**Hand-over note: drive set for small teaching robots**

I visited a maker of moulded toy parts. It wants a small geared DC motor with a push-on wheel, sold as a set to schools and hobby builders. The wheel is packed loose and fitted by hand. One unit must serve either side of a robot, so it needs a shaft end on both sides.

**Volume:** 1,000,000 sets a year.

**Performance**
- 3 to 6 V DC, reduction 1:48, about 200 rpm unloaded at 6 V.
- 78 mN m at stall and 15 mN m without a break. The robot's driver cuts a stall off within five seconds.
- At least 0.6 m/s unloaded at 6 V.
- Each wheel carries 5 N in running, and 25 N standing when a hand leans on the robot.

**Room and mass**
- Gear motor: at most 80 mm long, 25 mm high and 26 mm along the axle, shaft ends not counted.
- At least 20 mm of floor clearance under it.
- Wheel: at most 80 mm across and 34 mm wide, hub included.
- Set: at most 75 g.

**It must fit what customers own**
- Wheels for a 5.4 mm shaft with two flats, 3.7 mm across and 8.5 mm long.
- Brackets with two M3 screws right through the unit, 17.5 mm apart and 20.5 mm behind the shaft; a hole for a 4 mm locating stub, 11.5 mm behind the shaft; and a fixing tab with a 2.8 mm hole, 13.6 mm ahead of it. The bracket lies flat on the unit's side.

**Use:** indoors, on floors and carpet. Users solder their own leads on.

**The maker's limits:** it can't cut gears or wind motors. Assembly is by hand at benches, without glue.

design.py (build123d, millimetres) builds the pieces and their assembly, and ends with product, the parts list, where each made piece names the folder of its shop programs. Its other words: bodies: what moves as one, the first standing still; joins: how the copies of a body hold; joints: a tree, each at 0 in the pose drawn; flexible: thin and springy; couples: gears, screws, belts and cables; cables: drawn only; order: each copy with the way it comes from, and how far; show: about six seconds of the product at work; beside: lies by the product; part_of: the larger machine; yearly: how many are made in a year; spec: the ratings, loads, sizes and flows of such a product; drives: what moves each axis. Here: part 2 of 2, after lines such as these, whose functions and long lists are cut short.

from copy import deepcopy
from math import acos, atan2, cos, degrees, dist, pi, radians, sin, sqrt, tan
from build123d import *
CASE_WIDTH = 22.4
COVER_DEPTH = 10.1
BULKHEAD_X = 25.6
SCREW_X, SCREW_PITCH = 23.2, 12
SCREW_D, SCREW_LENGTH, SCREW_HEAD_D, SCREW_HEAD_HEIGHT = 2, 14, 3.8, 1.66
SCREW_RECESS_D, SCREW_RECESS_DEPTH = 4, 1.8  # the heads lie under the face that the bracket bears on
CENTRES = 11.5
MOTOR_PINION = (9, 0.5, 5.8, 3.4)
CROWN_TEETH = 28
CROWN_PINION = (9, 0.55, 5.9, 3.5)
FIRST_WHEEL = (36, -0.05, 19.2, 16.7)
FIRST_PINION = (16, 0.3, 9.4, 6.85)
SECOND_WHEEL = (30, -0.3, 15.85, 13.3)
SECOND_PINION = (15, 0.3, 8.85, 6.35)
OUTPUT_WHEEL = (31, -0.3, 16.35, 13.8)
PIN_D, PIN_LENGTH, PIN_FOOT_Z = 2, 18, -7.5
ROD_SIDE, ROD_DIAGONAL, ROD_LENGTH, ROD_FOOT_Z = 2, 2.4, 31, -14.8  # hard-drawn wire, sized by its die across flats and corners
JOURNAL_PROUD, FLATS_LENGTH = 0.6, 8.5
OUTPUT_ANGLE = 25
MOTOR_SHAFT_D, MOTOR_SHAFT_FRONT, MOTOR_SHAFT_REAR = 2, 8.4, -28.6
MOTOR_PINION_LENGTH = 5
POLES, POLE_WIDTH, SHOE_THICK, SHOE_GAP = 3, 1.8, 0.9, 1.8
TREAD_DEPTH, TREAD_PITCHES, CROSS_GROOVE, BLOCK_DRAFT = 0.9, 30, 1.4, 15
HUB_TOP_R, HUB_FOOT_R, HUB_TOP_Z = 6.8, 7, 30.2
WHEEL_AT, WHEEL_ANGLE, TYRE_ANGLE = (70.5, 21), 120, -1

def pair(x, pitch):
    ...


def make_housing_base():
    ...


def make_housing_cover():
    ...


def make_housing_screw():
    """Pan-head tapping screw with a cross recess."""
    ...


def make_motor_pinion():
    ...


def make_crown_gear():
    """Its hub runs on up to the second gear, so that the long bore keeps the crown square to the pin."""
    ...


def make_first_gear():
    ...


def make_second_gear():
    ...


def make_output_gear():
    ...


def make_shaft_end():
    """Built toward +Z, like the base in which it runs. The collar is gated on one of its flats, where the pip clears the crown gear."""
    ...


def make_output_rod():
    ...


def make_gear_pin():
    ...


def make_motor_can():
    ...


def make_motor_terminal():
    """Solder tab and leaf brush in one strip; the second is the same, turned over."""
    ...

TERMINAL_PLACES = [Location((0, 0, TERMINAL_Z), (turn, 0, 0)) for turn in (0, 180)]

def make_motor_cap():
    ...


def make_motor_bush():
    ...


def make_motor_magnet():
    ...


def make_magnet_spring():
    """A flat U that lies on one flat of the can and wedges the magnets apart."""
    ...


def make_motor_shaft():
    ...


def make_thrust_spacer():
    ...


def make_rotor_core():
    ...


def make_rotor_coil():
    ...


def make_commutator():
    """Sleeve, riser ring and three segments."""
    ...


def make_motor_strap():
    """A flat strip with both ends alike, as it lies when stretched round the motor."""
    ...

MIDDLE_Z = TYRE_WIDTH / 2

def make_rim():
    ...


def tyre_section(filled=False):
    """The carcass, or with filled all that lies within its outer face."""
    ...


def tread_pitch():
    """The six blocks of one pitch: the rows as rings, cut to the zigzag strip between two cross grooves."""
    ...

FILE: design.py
def make_tyre():
    pitch = tread_pitch()
    with BuildPart() as tyre:
        revolve(tyre_section(), axis=Axis.Z)
        add([place * deepcopy(pitch) for place in PolarLocations(0, TREAD_PITCHES)])
    return tyre.part


# Places


def meshing_angle(teeth, angle, mate_teeth, direction):
    """The angle at which a gear meshes with one that stands at angle and sees it in that direction."""
    return direction + 180 + (180 - teeth * (angle - direction)) / mate_teeth


SECOND_ANGLE = meshing_angle(OUTPUT_WHEEL[0], OUTPUT_ANGLE, SECOND_PINION[0], 0)
FIRST_ANGLE = meshing_angle(SECOND_WHEEL[0], SECOND_ANGLE, FIRST_PINION[0], 180)
CROWN_ANGLE = meshing_angle(FIRST_WHEEL[0], FIRST_ANGLE, CROWN_PINION[0], 0)
CROWN_RATIO = CROWN_TEETH / MOTOR_PINION[0]
ROTOR_ANGLE = 180 - CROWN_RATIO * CROWN_ANGLE

AXIS_HEIGHT = CASE_WIDTH / 2
GEARBOX = Location(Plane((0, 0, AXIS_HEIGHT), x_dir=(0, 1, 0), z_dir=(1, 0, 0)))
MOTOR = GEARBOX * Location(Plane((BULKHEAD_X, 0, 0), x_dir=(0, 0, 1), z_dir=(-1, 0, 0)))
ROTOR = MOTOR * Rot(0, 0, ROTOR_ANGLE)
OUTPUT = GEARBOX * Rot(0, 0, OUTPUT_ANGLE)
PIN = GEARBOX * Pos(CENTRES, 0, 0)
TURNED_OVER = Rot(180, 0, 0)

if __name__ == "__main__":
    screw, terminal, magnet, coil = make_housing_screw(), make_motor_terminal(), make_motor_magnet(), make_rotor_coil()
    assembly = Compound(children=[
        GEARBOX * TURNED_OVER * make_housing_base(),  # Housing base-1
        GEARBOX * make_housing_cover(),  # Housing cover-1
        *[GEARBOX * Pos(x, y, COVER_DEPTH - SCREW_RECESS_DEPTH) * screw for x, y in pair(SCREW_X, SCREW_PITCH)],  # Housing screw
        PIN * Pos(0, 0, PIN_FOOT_Z) * make_gear_pin(),  # Gear pin-1
        PIN * Rot(0, 0, CROWN_ANGLE) * make_crown_gear(),  # Crown gear-1
        GEARBOX * Rot(0, 0, FIRST_ANGLE) * make_first_gear(),  # First gear-1
        PIN * Rot(0, 0, SECOND_ANGLE) * make_second_gear(),  # Second gear-1
        OUTPUT * make_output_gear(),  # Output gear-1
        OUTPUT * Pos(0, 0, ROD_FOOT_Z) * make_output_rod(),  # Output rod-1
        OUTPUT * TURNED_OVER * make_shaft_end(),  # Shaft end-1
        MOTOR * make_motor_can(),  # Motor can-1
        MOTOR * make_motor_cap(),  # Motor cap-1
        MOTOR * make_motor_bush(),  # Motor bush-1
        *[MOTOR * Rot(0, 0, turn) * magnet for turn in (0, 180)],  # Motor magnet
        MOTOR * make_magnet_spring(),  # Magnet spring-1
        *[MOTOR * place * terminal for place in TERMINAL_PLACES],  # Motor terminal
        ROTOR * make_motor_shaft(),  # Motor shaft-1
        ROTOR * make_thrust_spacer(),  # Thrust spacer-1
        ROTOR * make_rotor_core(),  # Rotor core-1
        *[ROTOR * Rot(0, 0, 360 * k / POLES) * coil for k in range(POLES)],  # Rotor coil
        ROTOR * make_commutator(),  # Commutator-1
        ROTOR * Pos(0, 0, MOTOR_SHAFT_FRONT - MOTOR_PINION_LENGTH) * make_motor_pinion(),  # Motor pinion-1
        MOTOR * make_motor_strap(),  # Motor strap-1
        Location(WHEEL_AT, WHEEL_ANGLE) * make_rim(),  # Rim-1
        Location(WHEEL_AT, TYRE_ANGLE) * make_tyre(),  # Tyre-1
    ])

MOTOR_UNIT = "brushed DC motor, 130 frame, 3 to 6 V, 9600 rpm, 2 mN m and 1.5 A at stall"
STATOR_PARTS = ["Motor can-1", "Motor cap-1", "Motor bush-1", "Motor magnet-1", "Motor magnet-2", "Magnet spring-1", "Motor terminal-1", "Motor terminal-2"]
ROTOR_PARTS = ["Motor shaft-1", "Thrust spacer-1", "Rotor core-1", "Rotor coil-1", "Rotor coil-2", "Rotor coil-3", "Commutator-1"]
YELLOW, WHITE = "#ffe81e plastic", "#f3ede4 plastic"
ON_ROD, ON_PIN, ALONG_SHAFT, ALONG_MOTOR = [0, 0, AXIS_HEIGHT], [0, CENTRES, AXIS_HEIGHT], [1, 0, 0], [0, 1, 0]
STALL_TORQUE = 0.078  # N m at the output, at 6 V
RATED_TORQUE = 0.015  # N m without a break: 0.45 A and 0.8 W in the winding. More is for starts and bumps, a few seconds at a time.
# The wheel's 2.5 kg is a standing load, as when a hand presses on the robot: 3.5 MPa in the nearer bearing and 390 MPa in the rod.
# In running, a robot that this motor can drive puts 5 N on a wheel: 0.7 MPa at 0.057 m/s, and 5 N mm of friction in the greased journals.
WHEEL_LOAD = 25  # N

product = {
    "name": "TT gear motor 1:48 with push-on wheel",
    "yearly": 1000000,
    "part_of": "small wheeled robot",
    "pieces": {
        "Housing base": {"folder": "housing_base", "material": "ABS", "finish": YELLOW},
        "Housing cover": {"folder": "housing_cover", "material": "ABS", "finish": YELLOW},
        "Housing screw": {"bought": f"TAPPING {SCREW_D}x{SCREW_LENGTH}", "finish": "zinc steel"},
        "Gear pin": {"folder": "gear_pin", "material": "steel C45", "finish": "steel"},
        "Output rod": {"folder": "output_rod", "material": "spring steel", "finish": "steel"},  # hard-drawn carbon wire, EN 10270-1 SM, used as drawn
        "Motor pinion": {"folder": "motor_pinion", "material": "acetal (POM)", "finish": WHITE},
        "Crown gear": {"folder": "crown_gear", "material": "acetal (POM)", "finish": WHITE},
        "First gear": {"folder": "first_gear", "material": "acetal (POM)", "finish": WHITE},
        "Second gear": {"folder": "second_gear", "material": "acetal (POM)", "finish": WHITE},
        "Output gear": {"folder": "output_gear", "material": "acetal (POM)", "finish": WHITE},
        "Shaft end": {"folder": "shaft_end", "material": "acetal (POM)", "finish": WHITE},
        "Motor strap": {"folder": "motor_strap", "material": "PVC", "finish": "clear", "flexible": True},
        "Rim": {"folder": "rim", "material": "ABS", "finish": YELLOW},
        "Tyre": {"folder": "tyre", "material": "rubber NR", "finish": "black rubber"},
        "Motor can": {"bought": MOTOR_UNIT, "material": "steel DC01", "finish": "zinc steel", "grams": 5.9},
        "Motor cap": {"bought": MOTOR_UNIT, "material": "PA6", "finish": "black plastic", "grams": 1.2},
        "Motor bush": {"bought": MOTOR_UNIT, "material": "sintered bronze", "finish": "bronze", "grams": 0.2},
        "Motor magnet": {"bought": MOTOR_UNIT, "material": "ferrite", "finish": "dark grey paint", "grams": 2},
        "Magnet spring": {"bought": MOTOR_UNIT, "material": "spring steel", "finish": "steel", "grams": 0.04},
        "Motor terminal": {"bought": MOTOR_UNIT, "material": "phosphor bronze", "finish": "copper", "grams": 0.1},
        "Motor shaft": {"bought": MOTOR_UNIT, "material": "steel C45", "finish": "steel", "grams": 0.9},
        "Thrust spacer": {"bought": MOTOR_UNIT, "material": "brass C360", "finish": "brass", "grams": 0.05},
        "Rotor core": {"bought": MOTOR_UNIT, "material": "electrical steel M400-50A", "finish": "steel", "grams": 3.4},
        "Rotor coil": {"bought": MOTOR_UNIT, "material": "copper", "finish": "copper", "grams": 0.5},
        "Commutator": {"bought": MOTOR_UNIT, "material": "copper", "finish": "copper", "grams": 0.3},
    },
    "bodies": {
        "housing": ["Housing base-1", "Housing cover-1"],
        "output shaft": ["Output gear-1", "Output rod-1", "Shaft end-1"],
        "second gear": ["Second gear-1"],
        "first gear": ["First gear-1"],
        "crown gear": ["Crown gear-1"],
        "rotor": [*ROTOR_PARTS, "Motor pinion-1"],
    },
    "beside": ["Rim-1", "Tyre-1"],  # sold loose; in use the wheel is pushed onto either end of the output shaft and turns with it
    # The two screws hold the halves together on their pegs, and the pin is trapped in a ribbed blind seat in each half.
    "joins": [
        ["Output rod-1", "Shaft end-1", "press"],  # pushed home; the square carries the torque, and the housing keeps it on
        ["Output gear-1", "Output rod-1", "press"],  # the same fit
        ["Motor pinion-1", "Motor shaft-1", "press"],  # a light fit with three crush ribs
        ["Motor strap-1", "Housing base-1", "snap"],
        ["Motor strap-1", "Housing cover-1", "snap"],
        ["Tyre-1", "Rim-1", "snap"],  # no barb: the beads are stretched over the lips and grip their seats between lip and rib
    ],
    "joints": [
        {"name": "output", "type": "hinge", "on": "housing", "moves": "output shaft", "at": ON_ROD, "axis": ALONG_SHAFT},
        {"name": "second gear", "type": "hinge", "on": "housing", "moves": "second gear", "at": ON_PIN, "axis": ALONG_SHAFT},
        {"name": "first gear", "type": "hinge", "on": "housing", "moves": "first gear", "at": ON_ROD, "axis": ALONG_SHAFT},
        {"name": "crown gear", "type": "hinge", "on": "housing", "moves": "crown gear", "at": ON_PIN, "axis": ALONG_SHAFT},
        {"name": "rotor", "type": "hinge", "on": "housing", "moves": "rotor", "at": [0, BULKHEAD_X, AXIS_HEIGHT], "axis": ALONG_MOTOR},
    ],
    "couples": [
        {"follows": "second gear", "drive": "output", "ratio": -OUTPUT_WHEEL[0] / SECOND_PINION[0], "between": ["Second gear-1", "Output gear-1"]},
        {"follows": "first gear", "drive": "second gear", "ratio": -SECOND_WHEEL[0] / FIRST_PINION[0], "between": ["First gear-1", "Second gear-1"]},
        {"follows": "crown gear", "drive": "first gear", "ratio": -FIRST_WHEEL[0] / CROWN_PINION[0], "between": ["Crown gear-1", "First gear-1"]},
        {"follows": "rotor", "drive": "crown gear", "ratio": CROWN_RATIO, "between": ["Motor pinion-1", "Crown gear-1"]},
    ],
    # At 6 V: the peak is the stall torque, and the speed is the unloaded 200 rpm.
    "drives": [{"joint": "output", "by": ["Motor can-1", "Motor shaft-1"], "rated": RATED_TORQUE, "peak": STALL_TORQUE, "speed": 1200}],
    # One rail: 3 to 6 V DC from the robot's own H-bridge, 0.2 A unloaded, 0.45 A rated and 1.5 A at stall, on the two solder tabs.
    # The H-bridge must cut a stall off within five seconds.
    "cables": [],
    "order": [
        {"put": ["Housing base-1"]},
        {"put": ["Gear pin-1"], "from": ALONG_SHAFT, "travel": 15},
        {"group": "spindle", "steps": [{"put": ["Shaft end-1"]}, {"put": ["Output rod-1"], "from": ALONG_SHAFT, "travel": 15}]},
        {"put": ["@spindle"], "from": ALONG_SHAFT, "travel": 32},
        {"put": ["Crown gear-1"], "from": ALONG_SHAFT, "travel": 25},
        {"put": ["First gear-1"], "from": ALONG_SHAFT, "travel": 25},
        {"put": ["Second gear-1"], "from": ALONG_SHAFT, "travel": 20},
        {"put": ["Output gear-1"], "from": ALONG_SHAFT, "travel": 15},
        {"put": ["Housing cover-1"], "from": ALONG_SHAFT, "travel": 25},
        {"put": ["Housing screw-1", "Housing screw-2"], "from": ALONG_SHAFT, "travel": 28},
        {"group": "motor", "steps": [{"put": STATOR_PARTS + ROTOR_PARTS}, {"put": ["Motor pinion-1"], "from": [0, -1, 0], "travel": 10}]},
        {"put": ["@motor"], "from": ALONG_MOTOR, "travel": 25},
        {"put": ["Motor strap-1"], "from": ALONG_MOTOR, "travel": 30},
        {"group": "wheel", "steps": [{"put": ["Rim-1"]}, {"put": ["Tyre-1"], "from": [0, 0, 1], "travel": 35}]},
        {"put": ["@wheel"], "from": [0, 0, 1], "travel": 35},
    ],
    "show": [
        {"move": {"output": 720}, "seconds": 3.5, "steady": True},
        {"move": {"output": 0}, "seconds": 2.5, "steady": True},
    ],
    "spec": {
        "grams": 64,  # gear motor 30, and the wheel beside it 34
        "volts": 6,
        "loads": [
            {"joint": "output", "newton_metres": STALL_TORQUE},
            {"on": "Rim-1", "newtons": WHEEL_LOAD, "way": [1, 0, 0]},  # radial
            {"on": "Output gear-1", "newtons": WHEEL_LOAD, "at": [COVER_DEPTH + JOURNAL_PROUD + HUB_TOP_Z - MIDDLE_Z, 0, AXIS_HEIGHT]},  # standing, in the fitted wheel's middle plane
        ],
    },
}
